Subject: Tender for small six-axis arms for training and test workshops

Dear colleagues,

Our agency equips the workshops of public technical colleges. We plan to buy 200 small six-axis industrial arms a year. They will load small presses, tend test rigs and practise spraying. Offers are judged line by line, so please answer every figure below.

The arm must carry 6 kg, with the load's centre up to 80 mm ahead of the tool flange and 60 mm off its axis. The wrist centre must reach at least 700 mm from the base's turning axis. We need ±150° at the base and in forearm roll, ±100° of wrist bend and ±300° at the tool. Speeds should be at least 250°/s at the base, 150°/s at shoulder and elbow, and 300°/s at the wrist. It must return to a point within ±0.1 mm.

Our pedestals are level, 260 mm square, with four M10 threads on a 190 mm square. The foot must fit on them; the plug and its housing may stand out behind. The shoulder axis may lie at most 290 mm above the pedestal, or the arm will not enter our press guards. Complete mass: under 50 kg. Tools fit ISO 9409-1-31.5-4-M5.

The drive cabinets exist. They run on 230 V single phase, support 2.2 kW of motors in total, and end in a size 10 B rectangular plug, which mates with a housing with two latches (screws on 83 × 32 mm).

The rooms are dusty, with splashes, at 0 to 40 °C; we ask for IP54. No cable may run outside the arm. It must hold its load in any pose when power fails, and if the base runs past its range, it must be stopped before its cables suffer. College technicians must be able to adjust the wrist's drives and unplug their motors without taking the arm apart.

Kind regards,
Workshop Procurement

## Design

## What 6 kg does to each joint

The worst pose is the arm stretched out level. I make the upper arm 340 mm and the forearm 455 mm, with the elbow offset by 28 mm and the shoulder 20 mm ahead of the base axis. The wrist centre then reaches 20 + 340 + √(455² + 28²) = 816 mm. At the required 700 mm the elbow is still bent, so the arm keeps control of its direction there.

The flange lies 94 mm beyond the wrist centre, and the load 80 mm beyond that and 60 mm aside, so its centre is √(174² + 60²) = 184 mm from the wrist centre. Its moment at the shoulder is 6 × 9.81 × 0.98 = 58 N m. The arm's own weight adds an estimated 80 N m there and 28 N m at the elbow.

| Joint | Holding torque, N m | Rated, N m | Brake at the joint, N m |
|---|---|---|---|
| J1 base | none on a level pedestal | 135 | 3 × 80 = 240 |
| J2 shoulder | 58 + 80 = 138 | 178 | 3.2 × 120 = 384 |
| J3 elbow | 38 + 28 = 66 | 87 | 1.5 × 100 = 150 |
| J4 roll | 12 | 18 | 0.38 × 1.6 × 51 = 31 |
| J5 bend | 59 N × 0.184 m + 1 = 12 | 15 | 0.38 × 80 = 30 |
| J6 tool | 59 N × 0.06 m = 3.5 | 7 | 0.32 × 51 = 16 |

Two motors of 750 W, one of 400 W and three of 100 W make 2.2 kW. At the shoulder, 138 N m at 180°/s takes 434 W, or about 620 W with a gear efficiency of 70%.

## Play at the end of a long arm

Three arc minutes of gear play at the shoulder would move the flange, 890 mm away, by 0.8 mm. That is eight times the allowance, so ordinary planetary gears lose. All six joints get strain-wave reducers with their own crossed-roller bearings: size 32 at J1 and J2, 25 at J3, 17 at J4 and J5, and 14 at J6. Shoulder, elbow and wrist bend are forks, with a ball bearing opposite the reducer.

## Drives that fit the room

| Place | Option | Outcome |
|---|---|---|
| Base | framed 750 W motor in line | 122 mm long under a reducer face 90 mm up; the shoulder would rise from 260 to at least 292 mm |
| Base | frameless motor on a shaft of its own | chosen; shoulder at 260 mm |
| Elbow | motor in line | motor and reducer are 151 mm long across a 114 mm housing, and block the cable way |
| Elbow | motor in the upper arm, with a belt | chosen; 5 mm pitch, 24 teeth on both pulleys |
| Roll | motor in line | fills the centre, where the leads must pass |
| Roll | motor beside the axis, belt and hollow reducer | chosen; 32 teeth to 20 |

The J1 shaft runs in a fixed 6808 and a 6807 that floats on a wave spring. A screwed retainer clamps the 6808's outer ring, so thrust does not rest on a fit that heat loosens. J2's framed motor lies inside the arm's hub and reaches out through the support bearing. J5's motor lies across the forearm and drives by a belt; J6's is in line inside the wrist.

At J3's peak of 204 N m the belt pulls 204 / (100 × 0.7) / 0.0191 = 153 N.

## Ten leads through turning joints

Ten leads of 4.4 mm go up the arm. Run straight up the J1 axis, they would twist by 150° within a base 130 mm high. A lead 8 mm off the axis would stretch by ½ × (8 × 2.62 / 130)² = 1.3%.

Instead they roll. Five go each way round a ring-shaped lane, double back upward and return under a guide that turns with the turret. An idler ring fills both loops and moves half as far as the turret. Its noses have a radius of 17.5 mm, so a lead bends at 19.7 mm. A strand of 0.05 mm then strains by 0.025 / 19.7 = 0.13%, provided the cores slide in their braid. J2 uses the same principle, with six leads round the rear and four round the front.

At J4 only four leads remain, close to the axis, and these do twist. Their ties leave 161.5 mm free, with 5 mm of slack. Leads are held on both sides of every joint that they cross, so no pull reaches a plug.

## Castings, small pieces and seals

At 200 a year, hollow links suit sand casting: a pattern is affordable, and little but seats and faces is milled. Iron would weigh 2.7 times as much per volume, and motors and reducers already take 16.8 kg of the 50.

| Pieces | Material | Process and what it asks |
|---|---|---|
| Base, turret, arm links, necks, wrist | A356 | sand cast, milled; 5 mm general wall, 1.5° draft, 2 mm stock on most faces |
| Cast covers | A356 | sand cast, rim faced; 3.5 mm wall |
| Motor housing, hubs, supports | 6061-T6 | turned, then drilled |
| J1, J3 and J5 shafts | C45 | turned; seal lands hardened and ground |
| Tool flange; stop block and J4 stop | C45 | turned; milled |
| Stop pin | 42CrMo4 | turned |
| Cable trough, idler, guides, drum | PA12 | sintered; no tooling for curved thin walls |
| J4 cable sleeve | acetal | turned |
| Flat covers, plug rack, tie bracket | 5052-H32; back cover DC01, J2 reducer cap 6061-T6 | laser; bracket bent |
| J3, J4 and J5 motor plates | S235 | laser, tapped |
| Clamps, bearing retainer | DC01 | laser; clamps bent |
| Gaskets | NBR | laser, 1.2 mm sheet |

Motors, reducers, belts, bearings, seals, plugs and the J2 and J3 buffers are bought. Gaskets are squeezed to 1 mm, O-rings, lip seals and flange sealant close the grease rooms, and an axial lip seal closes the 1.5 mm seam under the turret.

## When an axis runs on

J1 is limited to ±170° by the controller. About a degree later a 10 mm pin in the turret meets a rubber-clad block on the base. The pin is the weak link: it bends at an estimated 20 kN and is renewed. J2 and J3 meet polyurethane buffers, and J5 a pin in a track.

With the controller alone, a fault at J4 could wind up its leads without end. A steel stop on the turning neck therefore reaches over the gap and meets the fixed neck's zero mark at about 157°, 2° past the range. J4's peak of 44 N m presses it there with 44 / 0.05 = 880 N. No lead crosses J6, and it has no stop yet.

## Building and servicing

The J1 drive and its cable loops are built under the inverted turret and run to both ends before the turret goes into the base. Then come the upper arm, the elbow, the J4 necks with their stop, and the forearm with its finished wrist. The loom is threaded up with bare contacts, which go into their plugs once it is in place; then the covers are closed.

A hatch in the elbow reaches the plugs of J4 to J6 and the screws that lock J4's belt tension. J5's belt lies under a forearm cover.

## Against the brief

| Target | Verdict |
|---|---|
| 6 kg at the stated offsets | holding torque met at every joint; strength and sag of the links to be tested |
| Reach 700 mm | met, 816 mm |
| Base, roll, bend, tool range | met: ±170°, ±155°, ±120°, ±360° |
| Speeds | gearing gives 300, 180, 220, 370, 370 and 600°/s at up to 5100 rpm; to be tested loaded |
| ±0.1 mm | to be tested |
| Shoulder at most 290 mm | met, 260 mm |
| Pedestal, flange, plug | met; foot 230 mm square; the plug's contacts still to be matched to the cabinet |
| Mass under 50 kg | specified at 42 kg: an estimated 41.4 kg of parts, and 0.6 kg for some 20 m of leads at 30 g/m; to be weighed |
| 230 V, 2.2 kW | met |
| IP54, 0 to 40 °C | to be tested |
| No outside cables | met |
| Spraying practice | open: the arm has no explosion protection, so the agency must say whether any spray is flammable; if so, it needs a protected version |
| Hold on power failure | met by brake torque with belts intact, missed with one broken |
| Base overrun | to be tested; may cost a pin |
| Wrist adjustment and unplugging | met, through hatch and covers |
| 200 a year | processes chosen for it; not costed |

One weak spot can hurt someone: the brakes of J3, J4 and J5 sit behind belts, so a broken belt loses the brake and the arm sinks with its load. The manual has these belts checked every six months and renewed every two years, and the arm propped before anyone reaches under it.

That makes a break rarer, but doesn't hold the arm. For that, each of the three joints needs a second brake on its reducer's input shaft, of at least 66 / 100 = 0.66 N m at J3, 12 / 51 = 0.24 N m at J4 and 12 / 80 = 0.15 N m at J5, before any margin. Their room and their leads have still to be worked out: J3's shaft, for one, ends 3 mm under the belt cover. The model doesn't have these brakes.

These weak spots are still open:

- J4's leads twist by 155° in 161.5 mm, or 960° per metre. They and the rolling loops need an endurance run; if J4's leads fail it, their ties must move further apart.
- J4's stop is bare metal. A crash at full speed may dent the neck or shear the stop's screws, and is to be tested. The force of that blow must be worked out first; if neck or screws can't bear it, the stop needs a buffer.
- Only the controller limits J6, so a fault could wind up a hose on the tool. It needs a trailing stop, which can leave the required ±300° free but isn't in the model yet.
- Changing J4's belt means drawing off the forearm, and renewing the main loom means lifting the turret. As the belt is due every two years, I have to ask the agency whether its technicians can take this on.
- Thick places in the castings may hold small voids, so the first ones are X-rayed; where voids show, the mould's feeders or chills must change.

design.py (build123d, millimetres) builds the pieces and their assembly, and ends with product, the parts list, where each made piece names the folder of its shop programs. Its other words: bodies: what moves as one, the first standing still; joins: how the copies of a body hold; joints: a tree, each at 0 in the pose drawn; couples: gears, screws, belts and cables; cables: drawn only; order: each copy with the way it comes from, and how far; show: about six seconds of the product at work; stands: false if it is held, hung or bolted down; mounted: what a wall, door or bench holds; yearly: how many are made in a year; spec: the ratings, loads, sizes and flows of such a product; drives: what moves each axis; tools: tool points with their payload; tolerances: datums, sizes and fits that matter, by piece. Part 1 of 5:

FILE: design.py
"""Six-axis industrial arm for 6 kg: upper arm upright, forearm level, flange down."""

import math
from functools import cache
from typing import NamedTuple

from build123d import *


FRONT, REAR, FAR, NEAR, UP, DOWN = (1, 0, 0), (-1, 0, 0), (0, 1, 0), (0, -1, 0), (0, 0, 1), (0, 0, -1)

# Axes
SHOULDER_X, SHOULDER_Z = 20, 260
UPPER_ARM, ELBOW_RISE, FOREARM, FLANGE_DROP = 340, 28, 455, 94
J2 = Vector(SHOULDER_X, 0, SHOULDER_Z)
J3 = J2 + (0, 0, UPPER_ARM)
J5 = J3 + (FOREARM, 0, ELBOW_RISE)

# Casting and fitting
DRAFT = math.tan(math.radians(1.5))
STOCK, WALL, COVER_WALL = 2, 5, 3.5
LEAD, SLIP, PRESS, TIGHT = 0.5, 0.04, 0.01, 0.02  # lead-in chamfer; play of a pilot; oversize of a journal; undersize of a seat
WIDE_SLIP, BOND, FLOAT = 0.15, 0.03, 0.5  # play of a pilot whose seat is milled, and of a bonded seat; end room of a support bearing
EDGE_BREAK = 0.4  # on the cut edges of the links that a hand meets; the small castings are tumbled. Neither is drawn
SETTLE = 0.1  # play of a support bearing's outer ring: it finds the reducer's axis as the joint is bolted up, and its bond then sets
GASKET, GASKET_GAP, GASKET_BAND = 1.2, 1, 6.5  # free, and as far as the screws of a cover are turned down
CORD, GROOVE_WIDTH, GROOVE_DEPTH = 2, 2.7, 1.5  # O-rings
PITCH = {3: 0.5, 4: 0.7, 5: 0.8, 6: 1, 8: 1.25, 10: 1.5}
CLEAR = {3: 3.4, 4: 4.5, 5: 5.5, 6: 6.6, 8: 9, 10: 11}
SINK = {3: 6, 4: 8, 5: 9.5, 6: 11, 8: 14}
HEAD = {3: 5.5, 4: 7, 5: 8.5, 6: 10, 8: 13, 10: 16}
DRILL_POINT = 140
BUFFER, BUFFER_STUD, BUFFER_SPAN = (25, 10), (6, 8), 60  # a pair at each end of J2 and J3
MARK = (2, 2)  # a zero mark's diameter and depth

# Base
FOOT, FOOT_TOP, FOOT_CORNER, FOOT_EDGE, FLOOR_BOLTS, BASE_PARTING = 230, 15, 14, 1.5, 190, 13
DRUM_ROOT, DRUM, DRUM_TOP, DRUM_INSIDE = 224, 220, 129.5, 207
BOX_REAR, BOX_HALF, BOX_TOP, BOX_WALL, BOX_BLEND = -193, 70, 84, 5, 4
BOX_WINDOW = (-58, 58, 28, 76)
DECK_UNDER, DECK_TOP, DECK_WEB, HATCH, HATCH_SEAT, HATCH_DEPTH = 68, 80, 10, 162, 188, 6
DRUM_MOUTH, DECK_WINDOW, DECK_WINDOW_X = 208, (28, 32, 9), -89.5  # the mouth passes the J1 cable trough, and the window its outlet
STOP_X, STOP_BLOCK, STOP_BUFFER, STOP_PIN, STOP_PIN_Z = -121.5, (19, 48, 25.5), (20, 27, 12), (10, 45), 146
STOP_SEAT, STOP_POST, STOP_SPAN, STOP_BOSS, STOP_PIN_DEPTH = DRUM_TOP - 3.5, (15, 14), 31, (30, 28), 30
SOCKET_Z, SOCKET_HOLES, SOCKET_CUTOUT, SOCKET_BODY = 58, (83, 32), (66, 35), (73, 43)  # size 10 B bulkhead housing

# Turret: side outlines run counter-clockwise round circles (x, z, radius); a negative radius is a hollow
TURRET_UNDER, TURRET_FLOOR, TURRET_LEDGE, FORK, EAR = 131, 160, 161.5, 54, 86
EAR_FOOT = [(-130, 176, 4), (-130, 150, 4), (130, 150, 4), (130, 160, 4)]
EAR_OUTSIDE = [*EAR_FOOT, (88, 185, -21), (20, 260, 77), (49, 270, 56), (15, 248, 89), (5, 240, 92), (-111, 192, -12)]
EAR_INSIDE = [*EAR_FOOT, (91, 184, -21), (20, 260, 81), (51, 274, 60), (16, 245, 95), (3, 228, 101), (-112, 194, -12)]
EAR_FLARE = 110
EAR_RELIEF = (-76, 6)  # from this x back, the ears' inner faces open by this angle and let the arm's flare in
EAR_POCKET_TOP = 290  # each ear is cored out behind its boss up to here
SHOULDER_OUTLINE = [(-53, 140, 12), (45, 140, 12), (88, 185, -21.5), (20, 260, 76.5), (49, 270, 55.5), (15, 248, 88.5), (5, 240, 91.5), (-140, 156, -73)]
SHOULDER_DOME = [(140, 110, 100), (165, 110, 100), (190, 110.5, 165), (215, 111.5, 290), (240, 112, 400), (265, 112, 440), (290, 111, 450), (315, 109, 450), (340, 106, 450)]  # z, crest, radius in plan
SHOULDER_SPOTS = [(-72, 258), (-66, 197), (56, 184)]
SHOULDER_SUPPORT_SPOTS = [(15, 321), (79, 239)]
FAR_SHOULDER_SPOTS = [*SHOULDER_SPOTS, (-47, 307), (98, 272)]
J2_STOPS = [(Vector(62, 0, 160.3), 11), (Vector(-88, 0, 156), -9.5)]  # middle and lean of each pair's seat
FLOOR_EDGE = 155  # the floor's front edge lies lower than its middle, which gives the buffers their stroke
TURRET_EARTH = (-34, 176)
PASSAGE_HALF, PASSAGE_FLOOR, PASSAGE_ROUND = 12, 140, (22, 63.5, 10)  # the loom's way into the floor from the far side, and the round at its mouth
RAMP_ANGLE, RAMP_ROOM = 34, (76, 105, 10, 145)  # a ramp lies this far to each side of it; the radii, half length and top of the room for its tie
J1_GUIDE_SPOTS, J1_GUIDE_PEGS, J1_GUIDE_BOSS, PEG = (149, 4, 45), (162, 2), 10, (3.5, 3)

# Upper arm, about J2
HUB, ARM_HALF, ARM_EDGE = 52, 90, 7  # widths
PRONG_INSIDE, PRONG, PRONG_WEB, ARM_STEP, CROTCH = 59, 76, 63.5, 252, 242
ARM_HEAD = [(322, 195, -281), (30, 347, 47), (0, 314, 88), (-30, 347, 47), (-1070, 190, -999)]
ARM_OUTLINE = [(0, 0, 80), *ARM_HEAD, (-222, 112, -149), (-48, 12, 44)]
ARM_FLARE = (112, 262, 110)  # from, to, blend radius
BELT_CASE = [(10, 160, 31), *ARM_HEAD, (-41, 160, 30)]
ELBOW_SPOTS = [(-66, 340), (66, 340), (-34, 384), (34, 384), (-63, 271), (42, 271)]
BELT_CASE_SPOTS = [(-67, 340), (67, 340), (-63, 271), (42, 271), (-50, 142), (20, 142)]
FEED_RIB = (11, 12)  # breadth and depth of the rib through which the far prong feeds each pair of buffer bosses as they freeze
J3_STOPS = [(62.5, 120, -21), (-190.5, 74, 77)]  # the angle at which the housing meets each pair of buffers, and where on the housing

# Elbow housing, about J3, and the two necks
SQUARE_HALF, SQUARE_HIGH, SQUARE_EDGE = 57, 49, 7  # width
ELBOW_FRONT, NECK_LENGTH, NECK_GAP, ROLL_LENGTH, WAIST = 158, 68, 1, 51, 94
HOUSING_OUTLINE = [(0, 0, 66), (90, -62, -41), (190, -11, 10), (190, 67, 10), (14, -3, 80)]
BACK_ANGLE, BACK_FLAT, BACK_COVER = 140, 63, (46, 96)
BACK_PAD = (35, 16, 49, 3)  # a cast pad carries the cover's lower edge and screws: its reach from the cover's middle, round, half width and stock
# A sunk hatch in the far side reaches the plugs of J4 to J6 and the lock screws of the J4 belt
SIDE_X, SIDE_SEAT, SIDE_DEPTH, SIDE_FRAME, SIDE_SPOTS, SIDE_WINDOW = 96, (60, 77, 7), 5, 45.5, (30, 68), (74, 118, 6, 58)
NECK_SCREWS, NECK_DOWELS, NECK_NOTCH = (92, 82), (56, 84), 12
NECK_DOWEL, DOWEL_PLAY = (4, 12), 0.03
FIXED_GRIP, TURNING_GRIP = 22, 12  # metal under the corner screws
MARK_DROP, MARK_HALF, MARK_FIXED, MARK_TURNING = 67, 9, 21, 12
J4_STOP_X, J4_STOP_Z, J4_STOP_SPAN = 5.75 - ROLL_LENGTH, 45, 11  # the J4 stop's seat on top of the turning neck, and the span of its screws

# Forearm and wrist, about the wrist centre
FOREARM_REAR = ELBOW_FRONT + NECK_LENGTH + NECK_GAP + ROLL_LENGTH - FOREARM
BAND, CREASE, BULKHEAD, WRIST_FORK, NOSE = 6, -125, -84, 49, 49.5
FOREARM_OUTLINE = [(-215, -41, 10), (-12, 22, 64), (20, 0, 32), (-12, -22, 64), (-215, 41, 10)]
FOREARM_SPOTS = [(x, way * z) for x, z in ((-150, 42.5), (-92, 40), (-36, 37), (24, 27)) for way in (1, -1)]
WRIST_HALF, WRIST_BARREL, WRIST_TUBE, WRIST_END, CAP_SEAT, CAP_HALF = 45, 45, 86, -51, 30, 18
WRIST_WEB = 16  # the inner face of the wall that takes the J5 reducer's screws
CAP_SIDE = (-35, 12, 43, 16, 8)  # rear, crest and front; height at the crest and at the front
FOREARM_CROWN, FOREARM_HEEL = 20, 11  # heights of the cover ahead of its crease and at its rear end
WRIST_TAG, WRIST_TAG_Z = (30, 7, 1.5), -46.5
WRIST_RIB, WRIST_RIB_HALF = [(38, -39, 2), (43.5, -39, 2), (46.5, -26, 2), (42, -12, 2), (38, -12, 2)], 5  # on the tube's front
J5_RANGE, J5_PIN, J5_PIN_X, J5_TRACK = (-210, 30), (8, 16), -34, (10, 5)  # a pin in the near prong runs in a track in the wrist


class Reducer(NamedTuple):
    """A strain-wave unit with its crossed-roller bearing: the ring carries the flexspline."""

    name: str
    ring_d: float
    ring_t: float
    ring_circle: float
    spline_d: float
    length: float
    spline_circle: float
    screw: int
    count: int
    room: float
    seal: float
    grams: int


class Servo(NamedTuple):
    name: str
    frame: float
    circle: float
    screw: int
    pilot: float
    shaft: float
    shaft_length: float
    flange: float
    stator: float
    brake: float
    encoder: float
    encoder_d: float
    grams: int


class Pulley(NamedTuple):
    teeth: int
    pitch: int
    bore: float
    width: float
    boss_d: float
    boss: float
    screw: int
    screw_z: float
    flanged: bool = True

    @property
    def middle(self):
        return self.boss + self.width / 2


# Of a reducer's holes only those that take a screw are drawn, and none of its teeth
SIZE_32 = Reducer("size 32", 142, 24, 132, 110, 44, 100, 5, 12, 84, 89, 2940)
SIZE_25 = Reducer("size 25", 110, 21, 102, 85, 37, 77, 4, 12, 66, 80, 1310)
SIZE_17 = Reducer("size 17", 80, 18, 74, 60, 32.5, 54, 3, 8, 45, 47, 900)
FLAT_17 = Reducer("size 17 flat", 80, 14, 74, 60, 19, 54, 3, 8, 45, 60, 420)
SIZE_14 = Reducer("size 14", 70, 16.5, 64, 50, 28.5, 44, 3, 8, 36, 56, 410)
SERVO_750 = Servo("AC servo motor 750 W 230 V 2.39 N m, brake 24 V 3.2 N m, 17 bit absolute encoder, thermal protector", 80, 90, 5, 70, 19, 35, 8, 56, 44, 22, 68, 2900)
SERVO_400 = Servo("AC servo motor 400 W 230 V 1.27 N m, brake 24 V 1.5 N m, 17 bit absolute encoder, thermal protector", 60, 70, 4, 50, 14, 30, 7, 62, 32, 20, 51, 1500)
SERVO_100 = Servo("AC servo motor 100 W 230 V 0.32 N m, brake 24 V 0.38 N m, 17 bit absolute encoder, thermal protector", 40, 46, 4, 30, 8, 25, 5, 52, 31, 18, 34, 620)
SERVO_J6 = Servo("AC servo motor 100 W 230 V 0.32 N m, thin brake 24 V 0.32 N m, 17 bit absolute encoder, thermal protector", 40, 46, 4, 30, 8, 25, 5, 52, 14, 16, 25, 530)
# Only a motor's pulley has flanges, so a belt is hung on it and slid onto the other. The belts are set to 100, 35 and 40 N a span.
J3_PULLEY = Pulley(24, 5, 14, 12, 18, 4.5, 4, 10.5, False)
J4_PULLEY = Pulley(32, 3, 22, 11, 32, 5.5, 3, 2.8, False)
J5_PULLEY = Pulley(24, 3, 8, 11, 13, 3.5, 3, 9, False)
J3_PINION, J4_PINION, J5_PINION = Pulley(24, 5, 14, 12, 18, 1.5, 4, 7.5), Pulley(20, 3, 8, 12, 14, 5, 3, 2.5), Pulley(24, 3, 8, 12, 13, 2, 3, 8)
J3_BELT, J4_BELT, J5_BELT, BELT_WIDTH = 425, 138, 312, 9
J3_SPAN, J4_SPAN, J5_SPAN = (J3_BELT - 24 * 5) / 2, 29.5, (J5_BELT - 24 * 3) / 2
J3_MOTOR_X = -17
J3_MOTOR_Z = UPPER_ARM - math.sqrt(J3_SPAN**2 - J3_MOTOR_X**2)

J1_RING, J1_CAN, J1_CAN_END, J1_SHIELD, J1_BRAKE, J1_ENCODER = 134, 128, 51, 41, 26, 21
J1_STATOR, J1_WINDING, J1_DECK_SCREWS, CAP_T = (115, 76, 52, 76), (107, 3), 144, 3
J2_RING, J2_WALL, J2_ADAPTER, J2_BORE = 87, 35, 10, 80
J2_SUPPORT = (116, 140, 10, 128)  # pilot, flange, its thickness, screw circle
J3_RING, J3_RECESS, J3_HUB, J3_HUB_FLANGE, J3_PLATE, J3_BELT_Y = 20, 67, 90, (112, 6, 102), 58, 80
J3_HUB_SCREWS = (J3_HUB_FLANGE[2], 12, 15)  # circle, count, first angle
J3_SUPPORT = (46, 66, 4, 57)
J4_RING, J4_WEB, J4_POST, J4_POSTS, J4_SHAFT_CIRCLE, J4_WINDOW = 8, 7, 20, (86, 54), 50, (105, 70)
J5_RING, J5_RECESS, J5_PLATE, J5_BELT_Y = 28, 52, 45, 64.5
J5_SUPPORT = (38, 54, 3, 45)  # its bearing is pressed on at the bench, and goes in with it through the pilot's bore
J6_RING, J6_PLATE, J6_PILOT, J6_CIRCLE = -54, (-61, -43), 72, 78
PLATE_T, TAKE_UP = 4, 1.5
J1_BEARING, J1_FLOATING, J2_BEARING, J3_BEARING, J4_BEARING, J5_BEARING = (40, 52, 7), (35, 47, 7), (110, 140, 16), (40, 52, 7), (65, 85, 10), (25, 37, 7)
# A belted wave generator runs between two bearings: the input bearing takes at most 1.5 times the belt's pull, and the tip bearing floats.
J3_INPUT, J3_TIP, J4_INPUT, J4_TIP, J5_INPUT, J5_TIP = (15, 28, 7), (10, 19, 5), (25, 37, 7), (20, 32, 7), (10, 22, 6), (6, 12, 4)
J3_TIP_Y, J4_TIP_X, J5_TIP_Y = 15, 41, 25
J3_CIRCLIP_BAND, J5_CIRCLIP_BAND, LUG_ANGLE, LUG_EYE = (2.9, 4.8), (2.5, 4.2), 30, 2  # DIN 472: breadth of the ring and of its lugs
J1_SEAL, J1_CAP_SEAL, J2_SEAL, J3_SEAL, J5_SEAL, J6_SEAL = (42, 52, 4), (32, 42, 4), (19, 35, 7), (18, 26, 4), (12, 18, 3), (8, 16, 5)
J4_REAR_SEAL, J4_FRONT_SEAL, J4_REAR_SEAL_X, J4_FRONT_SEAL_X = (28, 35, 4), (20, 26, 4), 12, 49.5
J4_GUIDE, J4_SPRING = (5, 25, 9, 4), (8.8, 5.2)  # a shoulder screw's shoulder and head, and its wave washer
TOOL_BOSS, TOOL_RECESS, TOOL_DEPTH, TOOL_CIRCLE, TOOL_PIN = 40, 20, 6, 31.5, 5  # ISO 9409-1-31.5-4-M5


class Saddle(NamedTuple):
    """A clamp over two rows of leads that touch each other. Screwed down on its feet, it squeezes its liner by a fifth on all four sides: about 90 N of grip."""

    columns: int
    span: float

    @property
    def wide(self):
        return self.columns * LOOM_LEAD + 2 * LINER[1]

    @property
    def length(self):
        return self.span + SADDLE_BREADTH


LOOM_LEAD, WRIST_LEAD, EARTH_WIRE, LEAD_BEND = 4.4, 3.6, 1.8, 14
LINER, WRAP = (2, 1.6, 14), (1, 0.8, 7)  # rubber round the leads in a saddle, and under a tie: free, squeezed, breadth
TIE, TIE_HEAD, TIE_SLOT = (1, 3.6), (4.5, 5, 5.5), (3, 4.4)
SADDLE, ARM_SADDLE, SADDLE_HIGH, SADDLE_BREADTH, SADDLE_T, SADDLE_BEND = Saddle(5, 38), Saddle(7, 46), 2 * (LOOM_LEAD + LINER[1]), 10, 1, 0.8
CLAMP_Z, CLAMP_X = 276, -60
PLUG, POWER_PLUG = (13, 8, 25), (17, 12, 36)
RACK_T, RACK_POST, RACK_SPOTS, RACK_PLUG_X, RACK_PLUG_Z = 2, 50, [(74, 1), (100, 1)], 76.5, 19
J3_TIE, J3_TIE_ANGLE, J4_TIE_X, PLUG_TIE_X = 23, 45, 117, 67
J4_BOW = 10  # the leads through J4 are pushed back 5 before they are tied to the rack, and bow so high in the turning neck
BRACKET, BRACKET_T, BRACKET_BEND, BRACKET_SCREWS, BRACKET_TIE = (20, 14, 37.5), 1.5, 1.5, (12, 33.5), 7.5  # breadth, reach and drop; span and drop of its screws
GROMMET, GROMMET_Y, GROMMET_HOLE, GROMMET_BOSS = (J5_BEARING[1] - 4.5, 3), 34.5, (4.5, 1), 45.5


# ---------------------------------------------------------------- Outlines and drafted bodies
def outline(circles, inset=0.0):
    """Arcs and tangents round the circles, drawn inset further in."""
    normals, ends, edges = [], [], []
    for (u0, v0, r0), (u1, v1, r1) in zip(circles, circles[1:] + circles[:1]):
        normals.append(math.atan2(v1 - v0, u1 - u0) - math.acos((r0 - r1) / math.hypot(u1 - u0, v1 - v0)))
    way = lambda a: Vector(math.cos(a), math.sin(a))
    for k, (u, v, r) in enumerate(circles):
        a, b, centre, radius = normals[k - 1], normals[k], Vector(u, v), r - inset
        if r > 0 and radius < 1:
            centre, radius = centre - (way(a) + way(b)) * (1 - radius) / (1 + math.cos(b - a)), 1
        sweep = (b - a) % math.tau if r > 0 else -((a - b) % math.tau)
        ends.append([centre + way(a + sweep * f) * radius for f in (0, 0.5, 1)])
    for arc, following in zip(ends, ends[1:] + ends[:1]):
        edges += [Edge.make_three_point_arc(*arc), Edge.make_line(arc[2], following[0])]
    return Wire(edges)


def oblong(u0, u1, v0, v1, r):
    return [(u0 + r, v0 + r, r), (u1 - r, v0 + r, r), (u1 - r, v1 - r, r), (u0 + r, v1 - r, r)]


def flipped(items):
    return [(u, -v, *rest) for u, v, *rest in reversed(items)]


def slab(circles, levels, plane=Plane.XY):
    """A body through (height, inset) levels of one outline."""
    return Solid.make_loft([plane.offset(h) * outline(circles, inset) for h, inset in levels], ruled=True)


def side_slab(circles, y0, y1, inset=0.0):
    """A side outline drawn from y0 to y1, with draft from the parting at y = 0."""
    return slab(circles, [(-y, inset + abs(y) * DRAFT) for y in ([y0, 0, y1] if y0 < 0 < y1 else [y0, y1])], Plane.XZ)


def block(x0, x1, y0, y1, z0, z1):
    return Solid.make_box(x1 - x0, y1 - y0, z1 - z0, Plane((x0, y0, z0)))


def prism(points, plane, h0, h1):
    return Solid.extrude(Face(plane.offset(h0) * Wire.make_polygon([Vector(*p) for p in points])), plane.z_dir * (h1 - h0))


def frame(origin, out):
    return Plane(origin, x_dir=FAR if abs(Vector(out).X) > 0.5 else FRONT, z_dir=out)


def along(origin, out):
    return Location(frame(origin, out))


def rod(at, out, d, length, taper=0.0):
    if taper:
        return Solid.make_cone(d / 2, d / 2 - length * taper, length, frame(at, out))
    return Solid.make_cylinder(d / 2, length, frame(at, out))


def spun(points, plane=Plane.XY):
    """A body of revolution through (radius, height) points."""
    return plane * Solid.revolve(Face(Wire.make_polygon([(r, 0, z) for r, z in points])), 360, Axis.Z)


def rim(part, way, least=0.6):
    """The edges round the faces that look along way, or against it."""
    edges = [e for f in part.faces() if abs(f.normal_at().dot(Vector(way))) > least for e in f.edges()]
    return [e for e in edges if sum(e.is_same(other) for other in edges) == 1]


# ---------------------------------------------------------------- Machined features
def ring(centre, out, circle, count, start=0.0):
    plane = frame(centre, out)
    return [plane.from_local_coords(Vector(circle / 2, 0).rotate(Axis.Z, start + 360 * k / count)) for k in range(count)]


def corners(centre, out, wide, high):
    return [frame(centre, out).from_local_coords((u * wide / 2, v * high / 2)) for u, v in ((1, 1), (-1, 1), (-1, -1), (1, -1))]


def on_side(y, spots):
    return [Vector(x, y, z) for x, z in spots]


class Holes(NamedTuple):
    """Holes that start at spots on a face looking out. kind: drilled, tapped or reamed; sink: a counterbore that rises above the spots."""

    spots: list
    out: tuple
    d: float
    depth: float
    kind: str = "drilled"
    blind: bool = False
    sink: float = 0
    above: float = 0

    @property
    def drill(self):
        return {"drilled": self.d, "reamed": round(self.d - 0.2, 1), "tapped": round((self.d - PITCH.get(self.d, 0)) * 10 + 0.01) / 10}[self.kind]

    @property
    def drilled_depth(self):
        return self.depth + self.blind * {"drilled": 0, "reamed": 1, "tapped": 2 * PITCH.get(self.d, 0)}[self.kind]

    @property
    def point(self):
        return self.drill / 2 / math.tan(math.radians(DRILL_POINT / 2))

    def cutters(self):
        top = [(0, self.above), (self.sink / 2, self.above), (self.sink / 2, 0), (self.d / 2, 0)] if self.sink else [(0, 0.3), (self.d / 2, 0.3)]
        if not self.blind:
            end = [(self.d / 2, -self.depth - 0.3), (0, -self.depth - 0.3)]
        else:
            step = [(self.drill / 2, -self.depth), (self.drill / 2, -self.drilled_depth)] * (self.kind != "drilled")
            end = [(self.d / 2, -self.depth), *step, (0, -self.drilled_depth - self.point)]
        tool = spun(top + end)
        return [along(spot, self.out) * tool for spot in self.spots]


class Bore(NamedTuple):
    """A round seat. A fit has a lead-in at its mouth; up to 100 across it is bored, and beyond that milled."""

    at: tuple
    out: tuple
    d: float
    depth: float
    fit: bool = False
    above: float = 0.3

    def cutters(self):
        r = self.d / 2
        mouth = [(r + LEAD + self.above, self.above), (r, -LEAD)] if self.fit else [(r, self.above)]
        return [spun([(0, self.above), *mouth, (r, -self.depth), (0, -self.depth)], frame(self.at, self.out))]


class Flat(NamedTuple):
    """A milled face about at; with a corner radius, a pocket."""

    at: tuple
    out: tuple
    wide: float
    high: float
    above: float
    corner: float = 0

    def cutters(self):
        w, h, plane = self.wide / 2, self.high / 2, frame(self.at, self.out)
        if self.corner:
            return [Solid.extrude(Face(plane * outline(oblong(-w, w, -h, h, self.corner))), plane.z_dir * self.above)]
        return [prism([(-w, -h), (w, -h), (w, h), (-w, h)], plane, 0, self.above)]


class Groove(NamedTuple):
    """A face groove for an O-ring of that mean diameter."""

    at: tuple
    out: tuple
    d: float

    def cutters(self):
        a, b = (self.d - GROOVE_WIDTH) / 2, (self.d + GROOVE_WIDTH) / 2
        return [spun([(a, 0.3), (b, 0.3), (b, -GROOVE_DEPTH), (a, -GROOVE_DEPTH)], frame(self.at, self.out))]


class Track(NamedTuple):
    """A slot with round ends, on an arc about at from one angle to another."""

    at: tuple
    out: tuple
    radius: float
    angles: tuple
    wide: float
    depth: float

    def cutters(self):
        (first, last), r, plane = self.angles, self.wide / 2, frame(self.at, self.out)
        spot = lambda angle, outward, ahead=0: Vector(self.radius + outward, ahead).rotate(Axis.Z, angle)
        sides = [Edge.make_three_point_arc(*(spot(angle, side) for angle in (first, (first + last) / 2, last))) for side in (r, -r)]
        ends = [Edge.make_three_point_arc(spot(angle, r), spot(angle, 0, ahead), spot(angle, -r)) for angle, ahead in ((first, -r), (last, r))]
        return [Solid.extrude(plane.offset(0.3) * Face(Wire(sides + ends)), -plane.z_dir * (self.depth + 0.3))]


class RingGroove(NamedTuple):
    """The groove of a retaining ring, turned down to d."""

    d: float
    start: float
    wide: float

    def cutters(self):
        return [spun([(self.d / 2, self.start), (self.d, self.start), (self.d, self.start + self.wide), (self.d / 2, self.start + self.wide)])]


class BoreGroove(NamedTuple):
    """The groove of a retaining ring in a bore, turned out to d."""

    d: float
    start: float
    wide: float

    def cutters(self):
        return [rod((0, 0, self.start), UP, self.d, self.wide)]


class Notches(NamedTuple):
    """Corners milled open round screw heads at spots."""

    spots: list
    out: tuple
    above: float

    def cutters(self):
        shift = 15 - NECK_NOTCH / 2
        return [Flat(s + (0, math.copysign(shift, s.Y), math.copysign(shift, s.Z)), self.out, 30, 30, self.above, NECK_NOTCH / 2).cutters()[0] for s in self.spots]


def tapped(spots, out, size, depth):
    return Holes(spots, out, size, depth, "tapped", True)


def tapped_through(spots, out, size, depth):
    return Holes(spots, out, size, depth, "tapped")


def clear(spots, out, size, depth, sunk=0):
    return Holes(spots, out, CLEAR[size], depth, sink=SINK[size] if sunk else 0, above=sunk)


def dowelled(spots, out, d, depth):
    return Holes(spots, out, d, depth, "reamed", True)


def zero_mark(at, out):
    """A drilled dot. It lines up with its mate across the joint at zero, which tells the motor's turn; the encoder gives the rest."""
    return Holes([Vector(at) + Vector(out) * 0.5], out, MARK[0], MARK[1] + 0.5, blind=True)


def leaning(point, lean, ahead, above):
    """x and z of a place by a seat that leans forward about y."""
    place = point + Vector(ahead, 0, above).rotate(Axis.Y, lean)
    return place.X, place.Z


def buffer_holes(seats):
    """The tapped holes of a pair of buffers on each seat, square to its draft."""
    holes = {}
    for end, (point, lean) in zip(("front", "rear"), seats):
        out = Vector(UP).rotate(Axis.Y, lean)
        for side, way in (("near", -1), ("far", 1)):
            spot = point + (out * DRAFT + (0, way, 0)) * BUFFER_SPAN / 2
            holes[f"{end} {side} buffer"] = tapped([spot], tuple((out - (0, way * DRAFT, 0)).normalized()), BUFFER_STUD[0], BUFFER_STUD[1] + 1.5)
    return holes


def machine(features):
    """Cuts the features, one after the other, from the part being built."""
    for feature in features.values():
        add(feature.cutters(), mode=Mode.SUBTRACT, clean=False)


def journal(bearing):
    return bearing[0] + PRESS * (1 if bearing[0] > 10 else 0.8)


def seat(bearing):
    return bearing[1] - TIGHT


def floating(bearing):
    return bearing[1] + SLIP / 2


def ring_spots(unit, centre, out):
    return ring(centre, out, unit.ring_circle, unit.count, 180 / unit.count)


def spline_spots(unit, centre, out):
    if unit is SIZE_32:  # twelve of sixteen places: the others lie under a motor's corners
        return [spot for k, spot in enumerate(ring(centre, out, unit.spline_circle, 16)) if k % 4 != 2]
    return ring(centre, out, unit.spline_circle, 16 if unit is SIZE_25 else unit.count, 22.5 * (unit is SIZE_14))


def motor_spots(servo, centre, out):
    return ring(centre, out, servo.circle, 4, 45)


# ---------------------------------------------------------------- Base
HATCH_SPOTS = ring((0, 0, HATCH_DEPTH), DOWN, 175, 6, 30)
BOX_SPOTS = corners((BOX_REAR, 0, 50), REAR, 126, 56)
BASE = {
    "sole": Flat((0, 0, 0), DOWN, FOOT + 4, FOOT + 4, STOCK + 1),
    "hatch seat": Bore((0, 0, 0), DOWN, HATCH_SEAT, HATCH_DEPTH),
    "hatch screws": tapped(HATCH_SPOTS, DOWN, 4, 6.5),
    "floor dowels": dowelled([Vector(100, -60, 0), Vector(-60, 100, 0)], DOWN, 8, 9),
    "deck underside": Bore((0, 0, DECK_UNDER - STOCK), DOWN, HATCH - 4, STOCK),
    "rim": Flat((-10, 0, DRUM_TOP), UP, DRUM + 30, DRUM + 6, STOCK + 1),
    "seal seat": Bore((0, 0, DRUM_TOP), UP, DRUM - 4, 2),
    "mouth": Bore((0, 0, DRUM_TOP - 2), UP, DRUM_MOUTH, 8),
    "deck": Bore((0, 0, DECK_TOP + STOCK), UP, 166, STOCK),
    "loom window": Flat((DECK_WINDOW_X, 0, DECK_UNDER - 1), UP, *DECK_WINDOW[:2], DECK_TOP - DECK_UNDER + 6, DECK_WINDOW[2]),
    "drive pilot": Bore((0, 0, DECK_TOP), UP, J1_CAN, DECK_TOP - DECK_UNDER + 0.3, True),
    "drive screws": clear(ring((0, 0, DECK_UNDER), DOWN, J1_DECK_SCREWS, 8, 22.5), DOWN, 6, DECK_TOP - DECK_UNDER),
    "floor bolts": Holes(corners((0, 0, FOOT_TOP - 1.5), UP, FLOOR_BOLTS, FLOOR_BOLTS), UP, CLEAR[10], FOOT_TOP - 1.5, sink=22, above=2),
    "stop seat": Flat((STOP_X - 3, 0, STOP_SEAT), UP, STOP_BLOCK[0] + 6.5, STOP_BLOCK[1] + 0.1, DRUM_TOP - STOP_SEAT + 0.3, 2),
    "stop screws": tapped([Vector(STOP_X, way * STOP_SPAN / 2, STOP_SEAT) for way in (1, -1)], UP, 8, 17),
    "box face": Flat((BOX_REAR, 0, 49), REAR, 2 * BOX_HALF + 4, 76, STOCK + 2),
    "box screws": tapped(BOX_SPOTS, REAR, 4, 8),
    "zero mark": zero_mark((0, DRUM / 2, DRUM_TOP - 5), FAR),
}


@cache
def base_skin():
    half, top = FOOT / 2, DRUM_TOP + STOCK
    with BuildPart() as box:
        add(slab(oblong(BOX_REAR - 3.5, -60, -BOX_HALF - 1, BOX_HALF + 1, 4), [(BASE_PARTING, 0), (BOX_TOP, (BOX_TOP - BASE_PARTING) * DRAFT)]))
        fillet(box.faces().sort_by(Axis.Z)[-1].edges(), 2)
    with BuildPart() as drum:
        add(spun([(0, BASE_PARTING), (DRUM_ROOT / 2 + 0.2, BASE_PARTING), (DRUM / 2, top), (0, top)]))
        add(box.part)
        fillet([edge for edge in drum.edges(Select.NEW) if edge.center().Z > FOOT_TOP], BOX_BLEND)
    with BuildPart() as skin:
        add(slab(oblong(-half, half, -half, half, FOOT_CORNER), [(-STOCK, 0.4), (BASE_PARTING, 0), (FOOT_TOP, 0.1)]))
        fillet(skin.faces().sort_by(Axis.Z)[-1].edges(), FOOT_EDGE)
        add(spun([(0, FOOT_TOP - 1), (DRUM_ROOT / 2 + 1.4, FOOT_TOP - 1), (DRUM_ROOT / 2 + 1.3, FOOT_TOP), (DRUM_ROOT / 2 + 0.5, FOOT_TOP + 1), (DRUM_ROOT / 2 - 0.1, FOOT_TOP + 4), (0, FOOT_TOP + 4)]))
        add(drum.part)
        add(slab(oblong(STOP_X - 12, -100, -STOP_BOSS[0], STOP_BOSS[0], 3), [(top - STOP_BOSS[1], 0), (top, STOP_BOSS[1] * DRAFT)]))
    return skin.part


@cache
def base_core():
    inside, under, over, top = DRUM_INSIDE / 2, DECK_UNDER - STOCK, DECK_TOP + STOCK, DRUM_TOP + STOCK
    pilot, mouth, half, web = J1_CAN / 2 - STOCK, DRUM_MOUTH / 2 - STOCK, BOX_HALF - BOX_WALL, over - DECK_WEB
    with BuildPart() as room:
        add(slab(oblong(BOX_REAR + 13, 1 - HATCH / 2, -half, half, 4), [(BASE_PARTING + BOX_WALL, 0), (BOX_TOP - BOX_WALL, 1)]))
        add(rod((0, 0, web), UP, DRUM_ROOT, 20), mode=Mode.SUBTRACT)
    with BuildPart() as core:
        add(spun([(0, -STOCK), (HATCH / 2, -STOCK), (HATCH / 2, 17), (inside - 2, 17), (inside + 3, 21), (inside + 2.5, web - 5), (inside - 2, web), (82, web), (76, under), (pilot, under),
                  (pilot, over), (inside - 2, over), (inside + 2, over + 4), (inside + 1.5, top - 12), (mouth, top - 9), (mouth, top), (0, top)]))
        add(room.part)
        add(slab(oblong(*BOX_WINDOW, 5), [(BOX_REAR - 4, 0), (BOX_REAR + 18, 0)], Plane.YZ))
    return core.part


def make_base():
    with BuildPart() as base:
        add(base_skin())
        add(base_core(), mode=Mode.SUBTRACT)
        machine(BASE)
    return base.part


# ---------------------------------------------------------------- Turret
def at_j2(y):
    return J2 + (0, y, 0)


J1_TOP = J1_RING + CAP_T
J2_WEB = J2_RING - SIZE_32.ring_t
J2_FLANGE = EAR - J2_SUPPORT[2]
J2_BUFFERS = buffer_holes(J2_STOPS)
TURRET = {
    "underside": Flat((0, 0, TURRET_UNDER), DOWN, DRUM + 4, DRUM + 4, STOCK + 4),
    "J1 seat": Bore((0, 0, TURRET_UNDER), DOWN, SIZE_32.ring_d + WIDE_SLIP, J1_TOP - TURRET_UNDER, True),
    "J1 screws": tapped(ring_spots(SIZE_32, (0, 0, J1_TOP), DOWN), DOWN, 5, 10),
    "guide screws": tapped(ring((0, 0, TURRET_UNDER), DOWN, *J1_GUIDE_SPOTS), DOWN, 3, 6),
    "guide pegs": Holes(ring((0, 0, TURRET_UNDER), DOWN, *J1_GUIDE_PEGS), DOWN, PEG[0] + 0.5, PEG[1] + 1, blind=True),
    "near face": Flat((5, -EAR, TURRET_LEDGE + 92), NEAR, 230, 184, STOCK + 1),
    "support recess": Bore(at_j2(-EAR), NEAR, J2_SUPPORT[1] + 1, J2_SUPPORT[2]),
    "support pilot": Bore(at_j2(-J2_FLANGE), NEAR, J2_SUPPORT[0], J2_FLANGE - FORK + 0.3, True),
    "support screws": tapped(ring(at_j2(-J2_FLANGE), NEAR, J2_SUPPORT[3], 6), NEAR, 5, 10),
    "near cover screws": tapped(on_side(-EAR, SHOULDER_SPOTS), NEAR, 4, 10.5),
    "far face": Flat((5, EAR, TURRET_LEDGE + 92), FAR, 230, 184, STOCK + 1),
    "J2 seat": Bore(at_j2(EAR), FAR, SIZE_32.ring_d + WIDE_SLIP, EAR - J2_WEB, True),
    "J2 passage": Bore(at_j2(J2_WEB), FAR, SIZE_32.spline_d + 3, J2_WEB - FORK + 0.3),
    "J2 screws": tapped_through(ring_spots(SIZE_32, at_j2(J2_WEB), FAR), FAR, 5, J2_WEB - FORK),
    "far cover screws": tapped(on_side(EAR, FAR_SHOULDER_SPOTS), FAR, 4, 10.5),
    "stop pin": dowelled([Vector(DRUM / 2, 0, STOP_PIN_Z)], FRONT, STOP_PIN[0] + BOND, STOP_PIN_DEPTH),
    "earth screw": tapped(on_side(-EAR, [TURRET_EARTH]), NEAR, 4, 8),
    "J1 mark": zero_mark((0, DRUM / 2, TURRET_UNDER + 5), FAR),
    "J2 mark": zero_mark(at_j2(FORK + 4) + (0, 0, 79.5), UP),
    **J2_BUFFERS,
}


@cache
def turret_skin():
    r, rise = DRUM / 2, EAR_FLARE * math.sqrt(0.75)
    with BuildPart() as flare:
        with BuildSketch(Plane.XZ):
            with BuildLine():
                Polyline((r + EAR_FLARE / 2, TURRET_LEDGE + rise), (r + EAR_FLARE / 2, 350), (0, 350), (0, 120), (r, 120), (r, TURRET_LEDGE + 3))
                TangentArc((r, TURRET_LEDGE + 3), (r + EAR_FLARE / 2, TURRET_LEDGE + rise), tangent=(0, 1))
            make_face()
        revolve(axis=Axis.Z)
    with BuildPart() as skin:
        add(side_slab(oblong(-140, 140, TURRET_UNDER - STOCK - 2.5, TURRET_LEDGE + 1.5, 5), -120, 120))
        add(side_slab(oblong(28, 70, 150, 170, 2), -FORK, FORK))
        for way in (1, -1):
            add(Solid.make_loft([Plane.XZ.offset(way * FORK) * outline(EAR_INSIDE), Plane.XZ.offset(way * (EAR + STOCK)) * outline(EAR_OUTSIDE, 0.7)], ruled=True))
        add(flare.part, mode=Mode.INTERSECT)
    return skin.part


def ear_pocket(way, spots, front):
    """The hollow of an ear, behind and below its bearing boss."""
    room = Face(outline(SHOULDER_OUTLINE, 10)) & Face(outline(oblong(-100, front, TURRET_LEDGE + 9, EAR_POCKET_TOP, 5)))
    room = room - Pos(SHOULDER_X, SHOULDER_Z) * Face(Wire.make_circle(78)) - [Pos(*spot) * Face(Wire.make_circle(7)) for spot in spots]
    return Solid.extrude(Plane.XZ.offset(-way * (FORK + 7)) * room.faces().sort_by(SortBy.AREA)[-1], (0, way * (EAR + STOCK - FORK - 7), 0))


def turret_gap():
    """The room between the ears, which widens at the rear; at each end its floor falls away as the seat of two buffers."""
    (front, rear), (start, angle), end = J2_STOPS, EAR_RELIEF, 140
    wide = FORK + (end + start) * math.tan(math.radians(angle))
    half = [(end, FORK), (start, FORK), (-end, wide)]
    floor = [(*leaning(*rear, -40, 5), 5), (*leaning(*rear, 14, -5), -5), (36, TURRET_FLOOR + 4, 5), (*leaning(*front, -13, -4), -4), (*leaning(*front, 32, 10), 10), (125, FLOOR_EDGE + 10, 10)]
    return side_slab([*floor, (130, 360, 5), (-130, 360, 5)], -wide, wide) & prism(half + flipped(half), Plane.XY, TURRET_UNDER, 370)


def far_passage(top):
    """It leads from the floor's ring to its middle, between two of the J1 screws."""
    x, y, r = PASSAGE_ROUND
    half = [(PASSAGE_HALF - 2, 48, 2), (x, y, -r), (x + 3, y + r + 5, 3)]
    return slab(half + [(-u, v, radius) for u, v, radius in reversed(half)], [(PASSAGE_FLOOR, 0), (top, 0)])


@cache
def turret_cores():
    """The core of the floor with the cable ways, and the core of the fork with both bores."""
    low, roof, out = TURRET_UNDER - 8, TURRET_FLOOR - WALL, EAR + STOCK
    with BuildPart() as floor:
        add(spun([(77, low), (103, low), (102, roof - 4), (98, roof - 1), (81, roof - 1), (78, roof - 4)]))
        add([block(74, 110, -12, 12, low, roof), block(-110, 110, -FORK - 4, FORK + 4, FLOOR_EDGE - 7, roof), block(-110, -60, -38, 38, FLOOR_EDGE - 15, roof)], mode=Mode.SUBTRACT)
        add(block(-13 - WALL, 26 + WALL, 2 - EAR, -FORK, roof - 2 - WALL, roof), mode=Mode.SUBTRACT)  # a full wall under the cable way
        add([rod((spot.X, spot.Y, low), UP, J1_GUIDE_BOSS, roof - low) for name in ("guide screws", "guide pegs") for spot in TURRET[name].spots], mode=Mode.SUBTRACT)
        add([Rot(Z=90 + side * RAMP_ANGLE) * block(*RAMP_ROOM[:2], -RAMP_ROOM[2], RAMP_ROOM[2], low, RAMP_ROOM[3]) for side in (1, -1)])
        add(far_passage(roof - 1))
        add(spun([(0, low), (69, low), (69, J1_TOP - STOCK), (56, J1_TOP - STOCK), (55, roof - 3), (52, roof), (0, roof)]))
        mouth = [(-out, 168.5), (-out, 201), (-J2_FLANGE - STOCK, 201), (-J2_FLANGE - STOCK, 189.5), (-FORK - 5, 167)]
        add(prism([(-40, 140), (-64, 140), *mouth, (-FORK - 5, roof + 3), (-FORK - 2, roof), (-40, roof)], Plane.YZ, -13, 13))
        add(prism([(-75, roof - 2), *mouth, (-FORK - 5, roof - 2)], Plane.YZ, 13, 26))
    with BuildPart() as fork:
        add(turret_gap())
        add(rod(at_j2(-out), FAR, SIZE_32.spline_d - 1, 2 * out))
        add(rod(at_j2(J2_WEB + STOCK), FAR, SIZE_32.ring_d - 2 * STOCK, out - J2_WEB - STOCK))
        add(rod(at_j2(-J2_FLANGE - STOCK), NEAR, J2_SUPPORT[1] + 1 - 2 * STOCK, out - J2_FLANGE - STOCK))
    return floor.part, fork.part, ear_pocket(-1, [*SHOULDER_SPOTS, TURRET_EARTH], -22), ear_pocket(1, FAR_SHOULDER_SPOTS, 46)


def make_turret():
    with BuildPart() as turret:
        add(turret_skin())
        for core in turret_cores():
            add(core, mode=Mode.SUBTRACT)
        machine(TURRET)
    return turret.part


# ---------------------------------------------------------------- Upper arm
def at_j3(y):
    return Vector(0, y, UPPER_ARM)


J2_SPLINE = J2_RING - SIZE_32.length
J3_MOTOR = Vector(J3_MOTOR_X, J3_PLATE, J3_MOTOR_Z)
J3_SLOTS = (72, 22)
J3_SEATS = [(at_j3(0) + Vector(x, 0, z + math.copysign(BUFFER[1], z)).rotate(Axis.Y, angle), angle + 180 * (z > 0)) for angle, x, z in J3_STOPS]
J3_BUFFERS = buffer_holes(J3_SEATS)

ARM = {
    "J2 seat": Bore((0, HUB, 0), FAR, SIZE_32.spline_d, HUB - J2_SPLINE, True),
    "adapter pilot": Bore((0, J2_SPLINE, 0), FAR, J2_BORE, J2_SPLINE - J2_WALL + 0.3, True),
    "J2 screws": clear(spline_spots(SIZE_32, (0, J2_SPLINE, 0), FAR), FAR, 5, J2_SPLINE - J2_WALL + STOCK),
    "J2 groove": Groove((0, J2_SPLINE, 0), FAR, SIZE_32.seal),
    "far face": Flat((0, PRONG, 266), FAR, 164, 280, STOCK + 1),
    "plate seat": Flat(J3_MOTOR, FAR, 88, 72, PRONG - J3_PLATE + 1, 20),
    "plate screws": tapped_through(corners(J3_MOTOR, FAR, *J3_SLOTS), FAR, 4, 8),
    "hub recess": Bore(at_j3(PRONG), FAR, J3_HUB_FLANGE[0] + 1, PRONG - J3_RECESS),
    "belt way": Flat((-6.5, PRONG - 3, UPPER_ARM - 54), FAR, 60, 24, 4, 7),
    "hub pilot": Bore(at_j3(J3_RECESS), FAR, J3_HUB, J3_RECESS - PRONG_INSIDE + 0.3, True),
    "hub screws": tapped_through(ring(at_j3(J3_RECESS), FAR, *J3_HUB_SCREWS), FAR, 4, J3_RECESS - PRONG_INSIDE),
    "far cover screws": tapped(on_side(PRONG, BELT_CASE_SPOTS), FAR, 4, 10.5),
    "bearing seat": Bore((0, -HUB, 0), NEAR, J2_BEARING[1] + WIDE_SLIP, J2_BEARING[2], True),
    "adapter face": Bore((0, J2_WALL - STOCK, 0), NEAR, SIZE_32.spline_d + 6, STOCK),
    "near face": Flat((0, -PRONG, ARM_STEP + 78), NEAR, 164, 156, ARM_HALF - PRONG + 1),
    "support face": Bore(at_j3(-J3_RECESS - STOCK), NEAR, J3_SUPPORT[1] + 8, STOCK),
    "support pilot": Bore(at_j3(-J3_RECESS), NEAR, J3_SUPPORT[0], J3_RECESS - PRONG_INSIDE + 0.3, True),
    "support screws": tapped_through(ring(at_j3(-J3_RECESS), NEAR, J3_SUPPORT[3], 4, 45), NEAR, 4, J3_RECESS - PRONG_INSIDE),
    "clamp face": Flat((0, -PRONG_WEB, CLAMP_Z + 4), NEAR, ARM_SADDLE.length + 4, 28, STOCK + 0.3, 7),
    "clamp screws": tapped_through(on_side(-PRONG_WEB, [(way * ARM_SADDLE.span / 2, CLAMP_Z) for way in (-1, 1)]), NEAR, 3, PRONG_WEB - PRONG_INSIDE),
    "near cover screws": tapped(on_side(-PRONG, ELBOW_SPOTS), NEAR, 4, 10.5),
    "J2 mark": zero_mark((0, HUB, 86), FAR),
    "J3 mark": zero_mark(at_j3(PRONG_INSIDE + 4) + (0, 0, 60.3), UP),
    **J3_BUFFERS,
}


def arm_front(inset):
    """The arm seen from the front: narrow between the ears, wide at the elbow."""
    (low, high, r), ends = ARM_FLARE, (-120, 440)
    half = [(HUB - 20, ends[0], 20), (HUB + r, low, -r), (ARM_HALF - r, high, r), (ARM_HALF - 20, ends[1], 20)]
    return Solid.extrude(Face(Plane.YZ.offset(-150) * outline(half + [(-y, z, r) for y, z, r in reversed(half)], inset)), (300, 0, 0))


def fork_gap(grow):
    """The room between the prongs, in which the elbow housing swings; its floor has the seats of the buffers."""
    front, rear = J3_SEATS
    side = [(*leaning(*rear, -45, 8), 8), (*leaning(*rear, 14, -12), -12), (*leaning(*front, -19, -12), -12), (*leaning(*front, 70, 8), 8), (112, 420, 8), (-102, 420, 8)]
    return slab(side, [(y, -grow + abs(y) * DRAFT) for y in (-PRONG_INSIDE - grow, 0, PRONG_INSIDE + grow)], Plane.XZ)


@cache
def arm_skin():
    with BuildPart() as skin:
        add(side_slab(ARM_OUTLINE, -ARM_HALF - 5, ARM_HALF + 5))
        add(arm_front(0), mode=Mode.INTERSECT)
        fillet(rim(skin.part, FAR), ARM_EDGE)
        add(prism([(-PRONG - STOCK, ARM_STEP - 1.5), (-100, ARM_STEP - 2.3), (-100, 420), (-PRONG - STOCK, 420)], Plane.YZ, -100, 100), mode=Mode.SUBTRACT)
        add(side_slab(BELT_CASE, HUB - 10, PRONG + STOCK, 0.8))
        add(block(-100, 100, PRONG + STOCK, 100, 0, 420), mode=Mode.SUBTRACT)
    return skin.part


def prong_pocket(way, spots, bottom, boss):
    room = Face(outline(BELT_CASE, 13)) & Face(outline(oblong(-90, 90, bottom, 420, 5)))
    room = room - [Pos(*spot) * Face(Wire.make_circle(7)) for spot in spots] - Pos(0, UPPER_ARM) * Face(Wire.make_circle(boss / 2))
    floor = PRONG_WEB + 1.5
    return [Solid.extrude(Plane.XZ.offset(-way * floor) * face, (0, way * (PRONG + STOCK - floor), 0)) for face in room.faces() if face.area > 300]


def feed_rib(point, lean):
    half, deep = FEED_RIB[0] / 2, FEED_RIB[1]
    section = [(*leaning(point, lean, ahead, above), r) for ahead, above, r in oblong(-half, half, -deep, 0, 3)]
    return slab(section, [(-J3_PLATE, 0), (BUFFER_SPAN / 2, 0)], Plane.XZ)


@cache
def arm_cores():
    out, x, z = PRONG + STOCK, J3_MOTOR_X, J3_MOTOR_Z
    with BuildPart() as shank:
        add(side_slab(ARM_OUTLINE, -ARM_HALF, ARM_HALF, WALL))
        add(arm_front(WALL), mode=Mode.INTERSECT)
        fillet(rim(shank.part, FAR), 4)
        add(fork_gap(WALL + 1), mode=Mode.SUBTRACT)
        add(block(-100, 100, -100, 100, CROTCH - 4, 420), mode=Mode.SUBTRACT)
        add([rod(holes.spots[0], -Vector(holes.out), 16, 15, 4 * DRAFT) for holes in J3_BUFFERS.values()], mode=Mode.SUBTRACT)
        add([feed_rib(*seat) for seat in J3_SEATS], mode=Mode.SUBTRACT)
        add(block(-100, 100, J3_PLATE - 8, 100, 0, 420), mode=Mode.SUBTRACT)
        add(rod((0, J2_WALL - STOCK, 0), FAR, SIZE_32.spline_d + 14, 30), mode=Mode.SUBTRACT)
        add(rod((0, J2_BEARING[2] + 5 - HUB, 0), NEAR, J2_BEARING[1] + 16, 30), mode=Mode.SUBTRACT)
        add(rod((0, -HUB, 0), FAR, J2_BEARING[1] - 8, 30))
        add(rod((0, 0, 0), FAR, J2_BORE - 2 * STOCK, HUB))
        add(rod((0, J2_SPLINE + STOCK, 0), FAR, SIZE_32.spline_d - 2 * STOCK, HUB - J2_SPLINE - STOCK))
        add(slab(oblong(x - 31.5, x + 31.5, z - 41, z + 33, 3), [(-40, 0), (-out, 0)], Plane.XZ))
        add(slab(oblong(x - 42, x + 42, z - 34, z + 34, 18), [(-J3_PLATE - STOCK, 0), (-out, 0)], Plane.XZ))
        add(prong_pocket(1, BELT_CASE_SPOTS, z + 20, J3_HUB_FLANGE[0] + 8))
        add(prong_pocket(-1, ELBOW_SPOTS, ARM_STEP + 7, J3_SUPPORT[1] + 4))
        add(rod(at_j3(-J3_RECESS - STOCK), NEAR, J3_SUPPORT[1] + 12, out - J3_RECESS - STOCK))
        add(slab(oblong(-22, 22, CROTCH - 20, ARM_STEP + 16, 4), [(PRONG_WEB, 0), (PRONG - 3.2, 0)], Plane.XZ))
        add(slab(oblong(-22, 22, CROTCH - 20, ARM_STEP - 7, 4), [(PRONG_WEB + 2, 0), (PRONG + 2, 0)], Plane.XZ))
    with BuildPart() as fork:
        add(fork_gap(0))
        add(rod(at_j3(0), FAR, J3_HUB - 2 * STOCK, out))
        add(rod(at_j3(J3_RECESS + STOCK), FAR, J3_HUB_FLANGE[0] + 1 - 2 * STOCK, out - J3_RECESS - STOCK))
        add(rod(at_j3(0), NEAR, J3_SUPPORT[0] - 2 * STOCK, J3_RECESS + STOCK))
    return shank.part, fork.part


def make_upper_arm():
    with BuildPart() as arm:
        add(arm_skin())
        for core in arm_cores():
            add(core, mode=Mode.SUBTRACT)
        machine(ARM)
    return arm.part


# ---------------------------------------------------------------- Elbow housing
BACK = tuple(Vector(FRONT).rotate(Axis.Y, -BACK_ANGLE))
BACK_AT = Vector(BACK) * BACK_FLAT
BACK_SPOTS = (82, 37)
FRONT_AT, SIDE_AT = Vector(ELBOW_FRONT, 0, ELBOW_RISE), Vector(SIDE_X, SQUARE_HALF - SIDE_DEPTH, ELBOW_RISE)
HOUSING = {
    "J3 seat": Bore((0, SQUARE_HALF, 0), FAR, SIZE_25.ring_d, SQUARE_HALF - J3_RING, True),
    "J3 screws": tapped_through(ring_spots(SIZE_25, (0, J3_RING, 0), FAR), FAR, 4, 7),
    "J3 groove": Groove((0, J3_RING, 0), FAR, SIZE_25.seal),
    "tip seat": Bore((0, J3_RING, 0), FAR, floating(J3_TIP), J3_RING - J3_TIP_Y + FLOAT, True),
    "bearing seat": Bore((0, -SQUARE_HALF, 0), NEAR, J3_BEARING[1] + SETTLE, J3_BEARING[2], True),
    "front face": Flat(FRONT_AT, FRONT, 2 * SQUARE_HALF + 4, 2 * SQUARE_HIGH + 4, STOCK + 2),
    "front window": Flat(FRONT_AT - (15, 0, 0), FRONT, *J4_WINDOW, 15.3, 7),
    "neck screws": tapped(corners(FRONT_AT, FRONT, *NECK_SCREWS), FRONT, 5, 10),
    "neck dowels": dowelled(corners(FRONT_AT, FRONT, *NECK_DOWELS)[::2], FRONT, NECK_DOWEL[0] - TIGHT, 7),
    "back face": Flat(BACK_AT, BACK, 2 * SQUARE_HALF + 4, 64, 6),
    "back window": Flat(BACK_AT - Vector(BACK) * 10 + (0, -14, 0), BACK, 40, 26, 11, 7),
    "back screws": tapped(corners(BACK_AT, BACK, *BACK_SPOTS), BACK, 3, 5.8),
    "side seat": Flat(SIDE_AT, FAR, *SIDE_SEAT[:2], SIDE_DEPTH + 0.3, SIDE_SEAT[2]),
    "side screws": tapped_through(corners(SIDE_AT, FAR, *SIDE_SPOTS), FAR, 3, SIDE_AT.Y - SIDE_FRAME),
    "rack screws": clear(on_side(SIDE_AT.Y - 2, RACK_SPOTS), FAR, 3, SIDE_AT.Y - 2 - SIDE_FRAME, 2.3),
    "zero mark": zero_mark((0, SQUARE_HALF, 64.5), FAR),
}


@cache
def housing_skin():
    end, (reach, radius, half, stock) = ELBOW_FRONT + STOCK, BACK_PAD
    with BuildPart() as skin:
        add(side_slab(HOUSING_OUTLINE, -SQUARE_HALF, SQUARE_HALF))
        fillet(rim(skin.part, FAR), SQUARE_EDGE)
        add(side_slab(oblong(0, BACK_FLAT + stock, 0, reach, radius), -half, half).rotate(Axis.Y, -BACK_ANGLE))
        add(side_slab(oblong(-100, end + 1, -100, 100, 5), -60, 60), mode=Mode.INTERSECT)
    return skin.part


@cache
def housing_core():
    half, (wide, high) = SQUARE_HALF - 4.5, (side / 2 - STOCK for side in J4_WINDOW)
    with BuildPart() as core:
        add(side_slab(HOUSING_OUTLINE, -half, half, WALL))
        fillet(rim(core.part, FAR), 4)
        add(block(ELBOW_FRONT - 14, 220, -60, 60, -100, 100), mode=Mode.SUBTRACT)
        add(Flat(BACK_AT - Vector(BACK) * 9, BACK, 120, 80, 20).cutters(), mode=Mode.SUBTRACT)
        add(rod((0, J3_RING - 7, 0), FAR, SIZE_25.ring_d + 14, 50), mode=Mode.SUBTRACT)
        add(rod((0, J3_RING, 0), NEAR, J3_TIP[1] + 12, 10, 4 * DRAFT), mode=Mode.SUBTRACT)
        add(rod((0, 11 - SQUARE_HALF, 0), NEAR, J3_BEARING[1] + 10, 10), mode=Mode.SUBTRACT)
        add(rod((0, -SQUARE_HALF, 0), FAR, J3_BEARING[1] - 4.5, 15))
        add(block(0, SIDE_X + SIDE_SEAT[0] / 2 + 3, SIDE_FRAME, 60, -100, 100), mode=Mode.SUBTRACT)
        add(slab(oblong(*SIDE_WINDOW, 6), [(-SIDE_FRAME + 1, 0), (-SQUARE_HALF, 0)], Plane.XZ))
        add(slab(oblong(-wide, wide, ELBOW_RISE - high, ELBOW_RISE + high, 5), [(ELBOW_FRONT - 20, 0), (ELBOW_FRONT + 4, 0)], Plane.YZ))
    return core.part, rod((0, SQUARE_HALF, 0), NEAR, SIZE_25.ring_d - 2 * STOCK, SQUARE_HALF - J3_RING - STOCK, DRAFT)


def make_elbow_housing():
    with BuildPart() as housing:
        add(housing_skin())
        add(housing_core(), mode=Mode.SUBTRACT)
        machine(HOUSING)
    return housing.part


# ---------------------------------------------------------------- Necks: x = 0 at the square end
def neck_section(x, blend):
    """From the square section of the forearm (blend 0) to the round waist (blend 1)."""
    w, h, r = SQUARE_HALF, SQUARE_HIGH - (SQUARE_HALF - SQUARE_EDGE) * DRAFT, SQUARE_EDGE
    corner = [Vector(w - r, h - r) + Vector(r, 0).rotate(Axis.Z, 22.5 * k) for k in range(5)]
    lines = [Vector(w, (h - r) * k / 4) for k in range(5)], corner, [corner[-1] + (Vector(0, SQUARE_HIGH) - corner[-1]) * (k / 4) for k in range(5)]
    arcs = [[Vector(WAIST / 2, 0).rotate(Axis.Z, a + (b - a) * k / 4) for k in range(5)] for a, b in ((0, 36), (36, 48), (48, 90))]
    side, corner, top = ([p * (1 - blend) + q * blend for p, q in zip(line, arc)] for line, arc in zip(lines, arcs))
    turned = lambda points, u, v: [Vector(x, u * p.X, v * p.Y) for p in points[:: u * v]]
    spans = []
    for way in (1, -1):
        spans += [turned(side, way, -way)[:-1] + turned(side, way, way), turned(corner, way, way), turned(top, way, way), turned(top, -way, way), turned(corner, -way, way)]
    return Wire([Edge.make_spline(points) for points in spans])


@cache
def neck_skin(length, mark):
    """A neck from its square end to the waist at x = length, with half of the zero mark beneath."""
    way, blends = math.copysign(1, length), (0, 0, 0.06, 0.22, 0.45, 0.68, 0.87, 0.97, 1, 1)
    ends = sorted((-way * (STOCK + 1), length + way * (STOCK + 1)))
    with BuildPart() as skin:
        add(Solid.make_loft([neck_section(-way * 4 + (length + way * 8) * k / (len(blends) - 1), blend) for k, blend in enumerate(blends)]))
        add(side_slab(oblong(*sorted((length - way * mark, length + way * 8)), -MARK_DROP, -30, 1.5), -MARK_HALF, MARK_HALF))
        add(side_slab(oblong(*ends, -90, 90, 5), -60, 60), mode=Mode.INTERSECT)
    return skin.part


def neck_screws(way, grip):
    spots = corners((way * grip, 0, 0), (way, 0, 0), *NECK_SCREWS)
    return {"notches": Notches(spots, (way, 0, 0), 22), "screws": clear(spots, (way, 0, 0), 5, grip)}


J4_FLANGE = J4_RING + SIZE_17.ring_t
FIXED_NECK = {
    "square face": Flat((0, 0, 0), REAR, 2 * SQUARE_HALF + 4, 2 * SQUARE_HIGH + 4, STOCK + 2),
    "J4 seat": Bore((0, 0, 0), REAR, SIZE_17.ring_d, J4_FLANGE, True),
    "J4 passage": Bore((J4_FLANGE, 0, 0), REAR, SIZE_17.spline_d + 2, J4_WEB + 0.3),
    "J4 screws": tapped_through(ring_spots(SIZE_17, (J4_FLANGE, 0, 0), REAR), REAR, 3, J4_WEB),
    "post screws": tapped(corners((0, 0, 0), REAR, *J4_POSTS), REAR, 4, 10),
    "dowels": dowelled(corners((0, 0, 0), FRONT, *NECK_DOWELS)[::2], REAR, NECK_DOWEL[0] + DOWEL_PLAY, 6),
    "waist face": Flat((NECK_LENGTH, 0, -10), FRONT, WAIST + 6, 120, STOCK + 2),
    "bearing seat": Bore((NECK_LENGTH, 0, 0), FRONT, J4_BEARING[1] + SETTLE, J4_BEARING[2], True),
    **neck_screws(1, FIXED_GRIP),
}
ROLL_WALL = 11 - ROLL_LENGTH
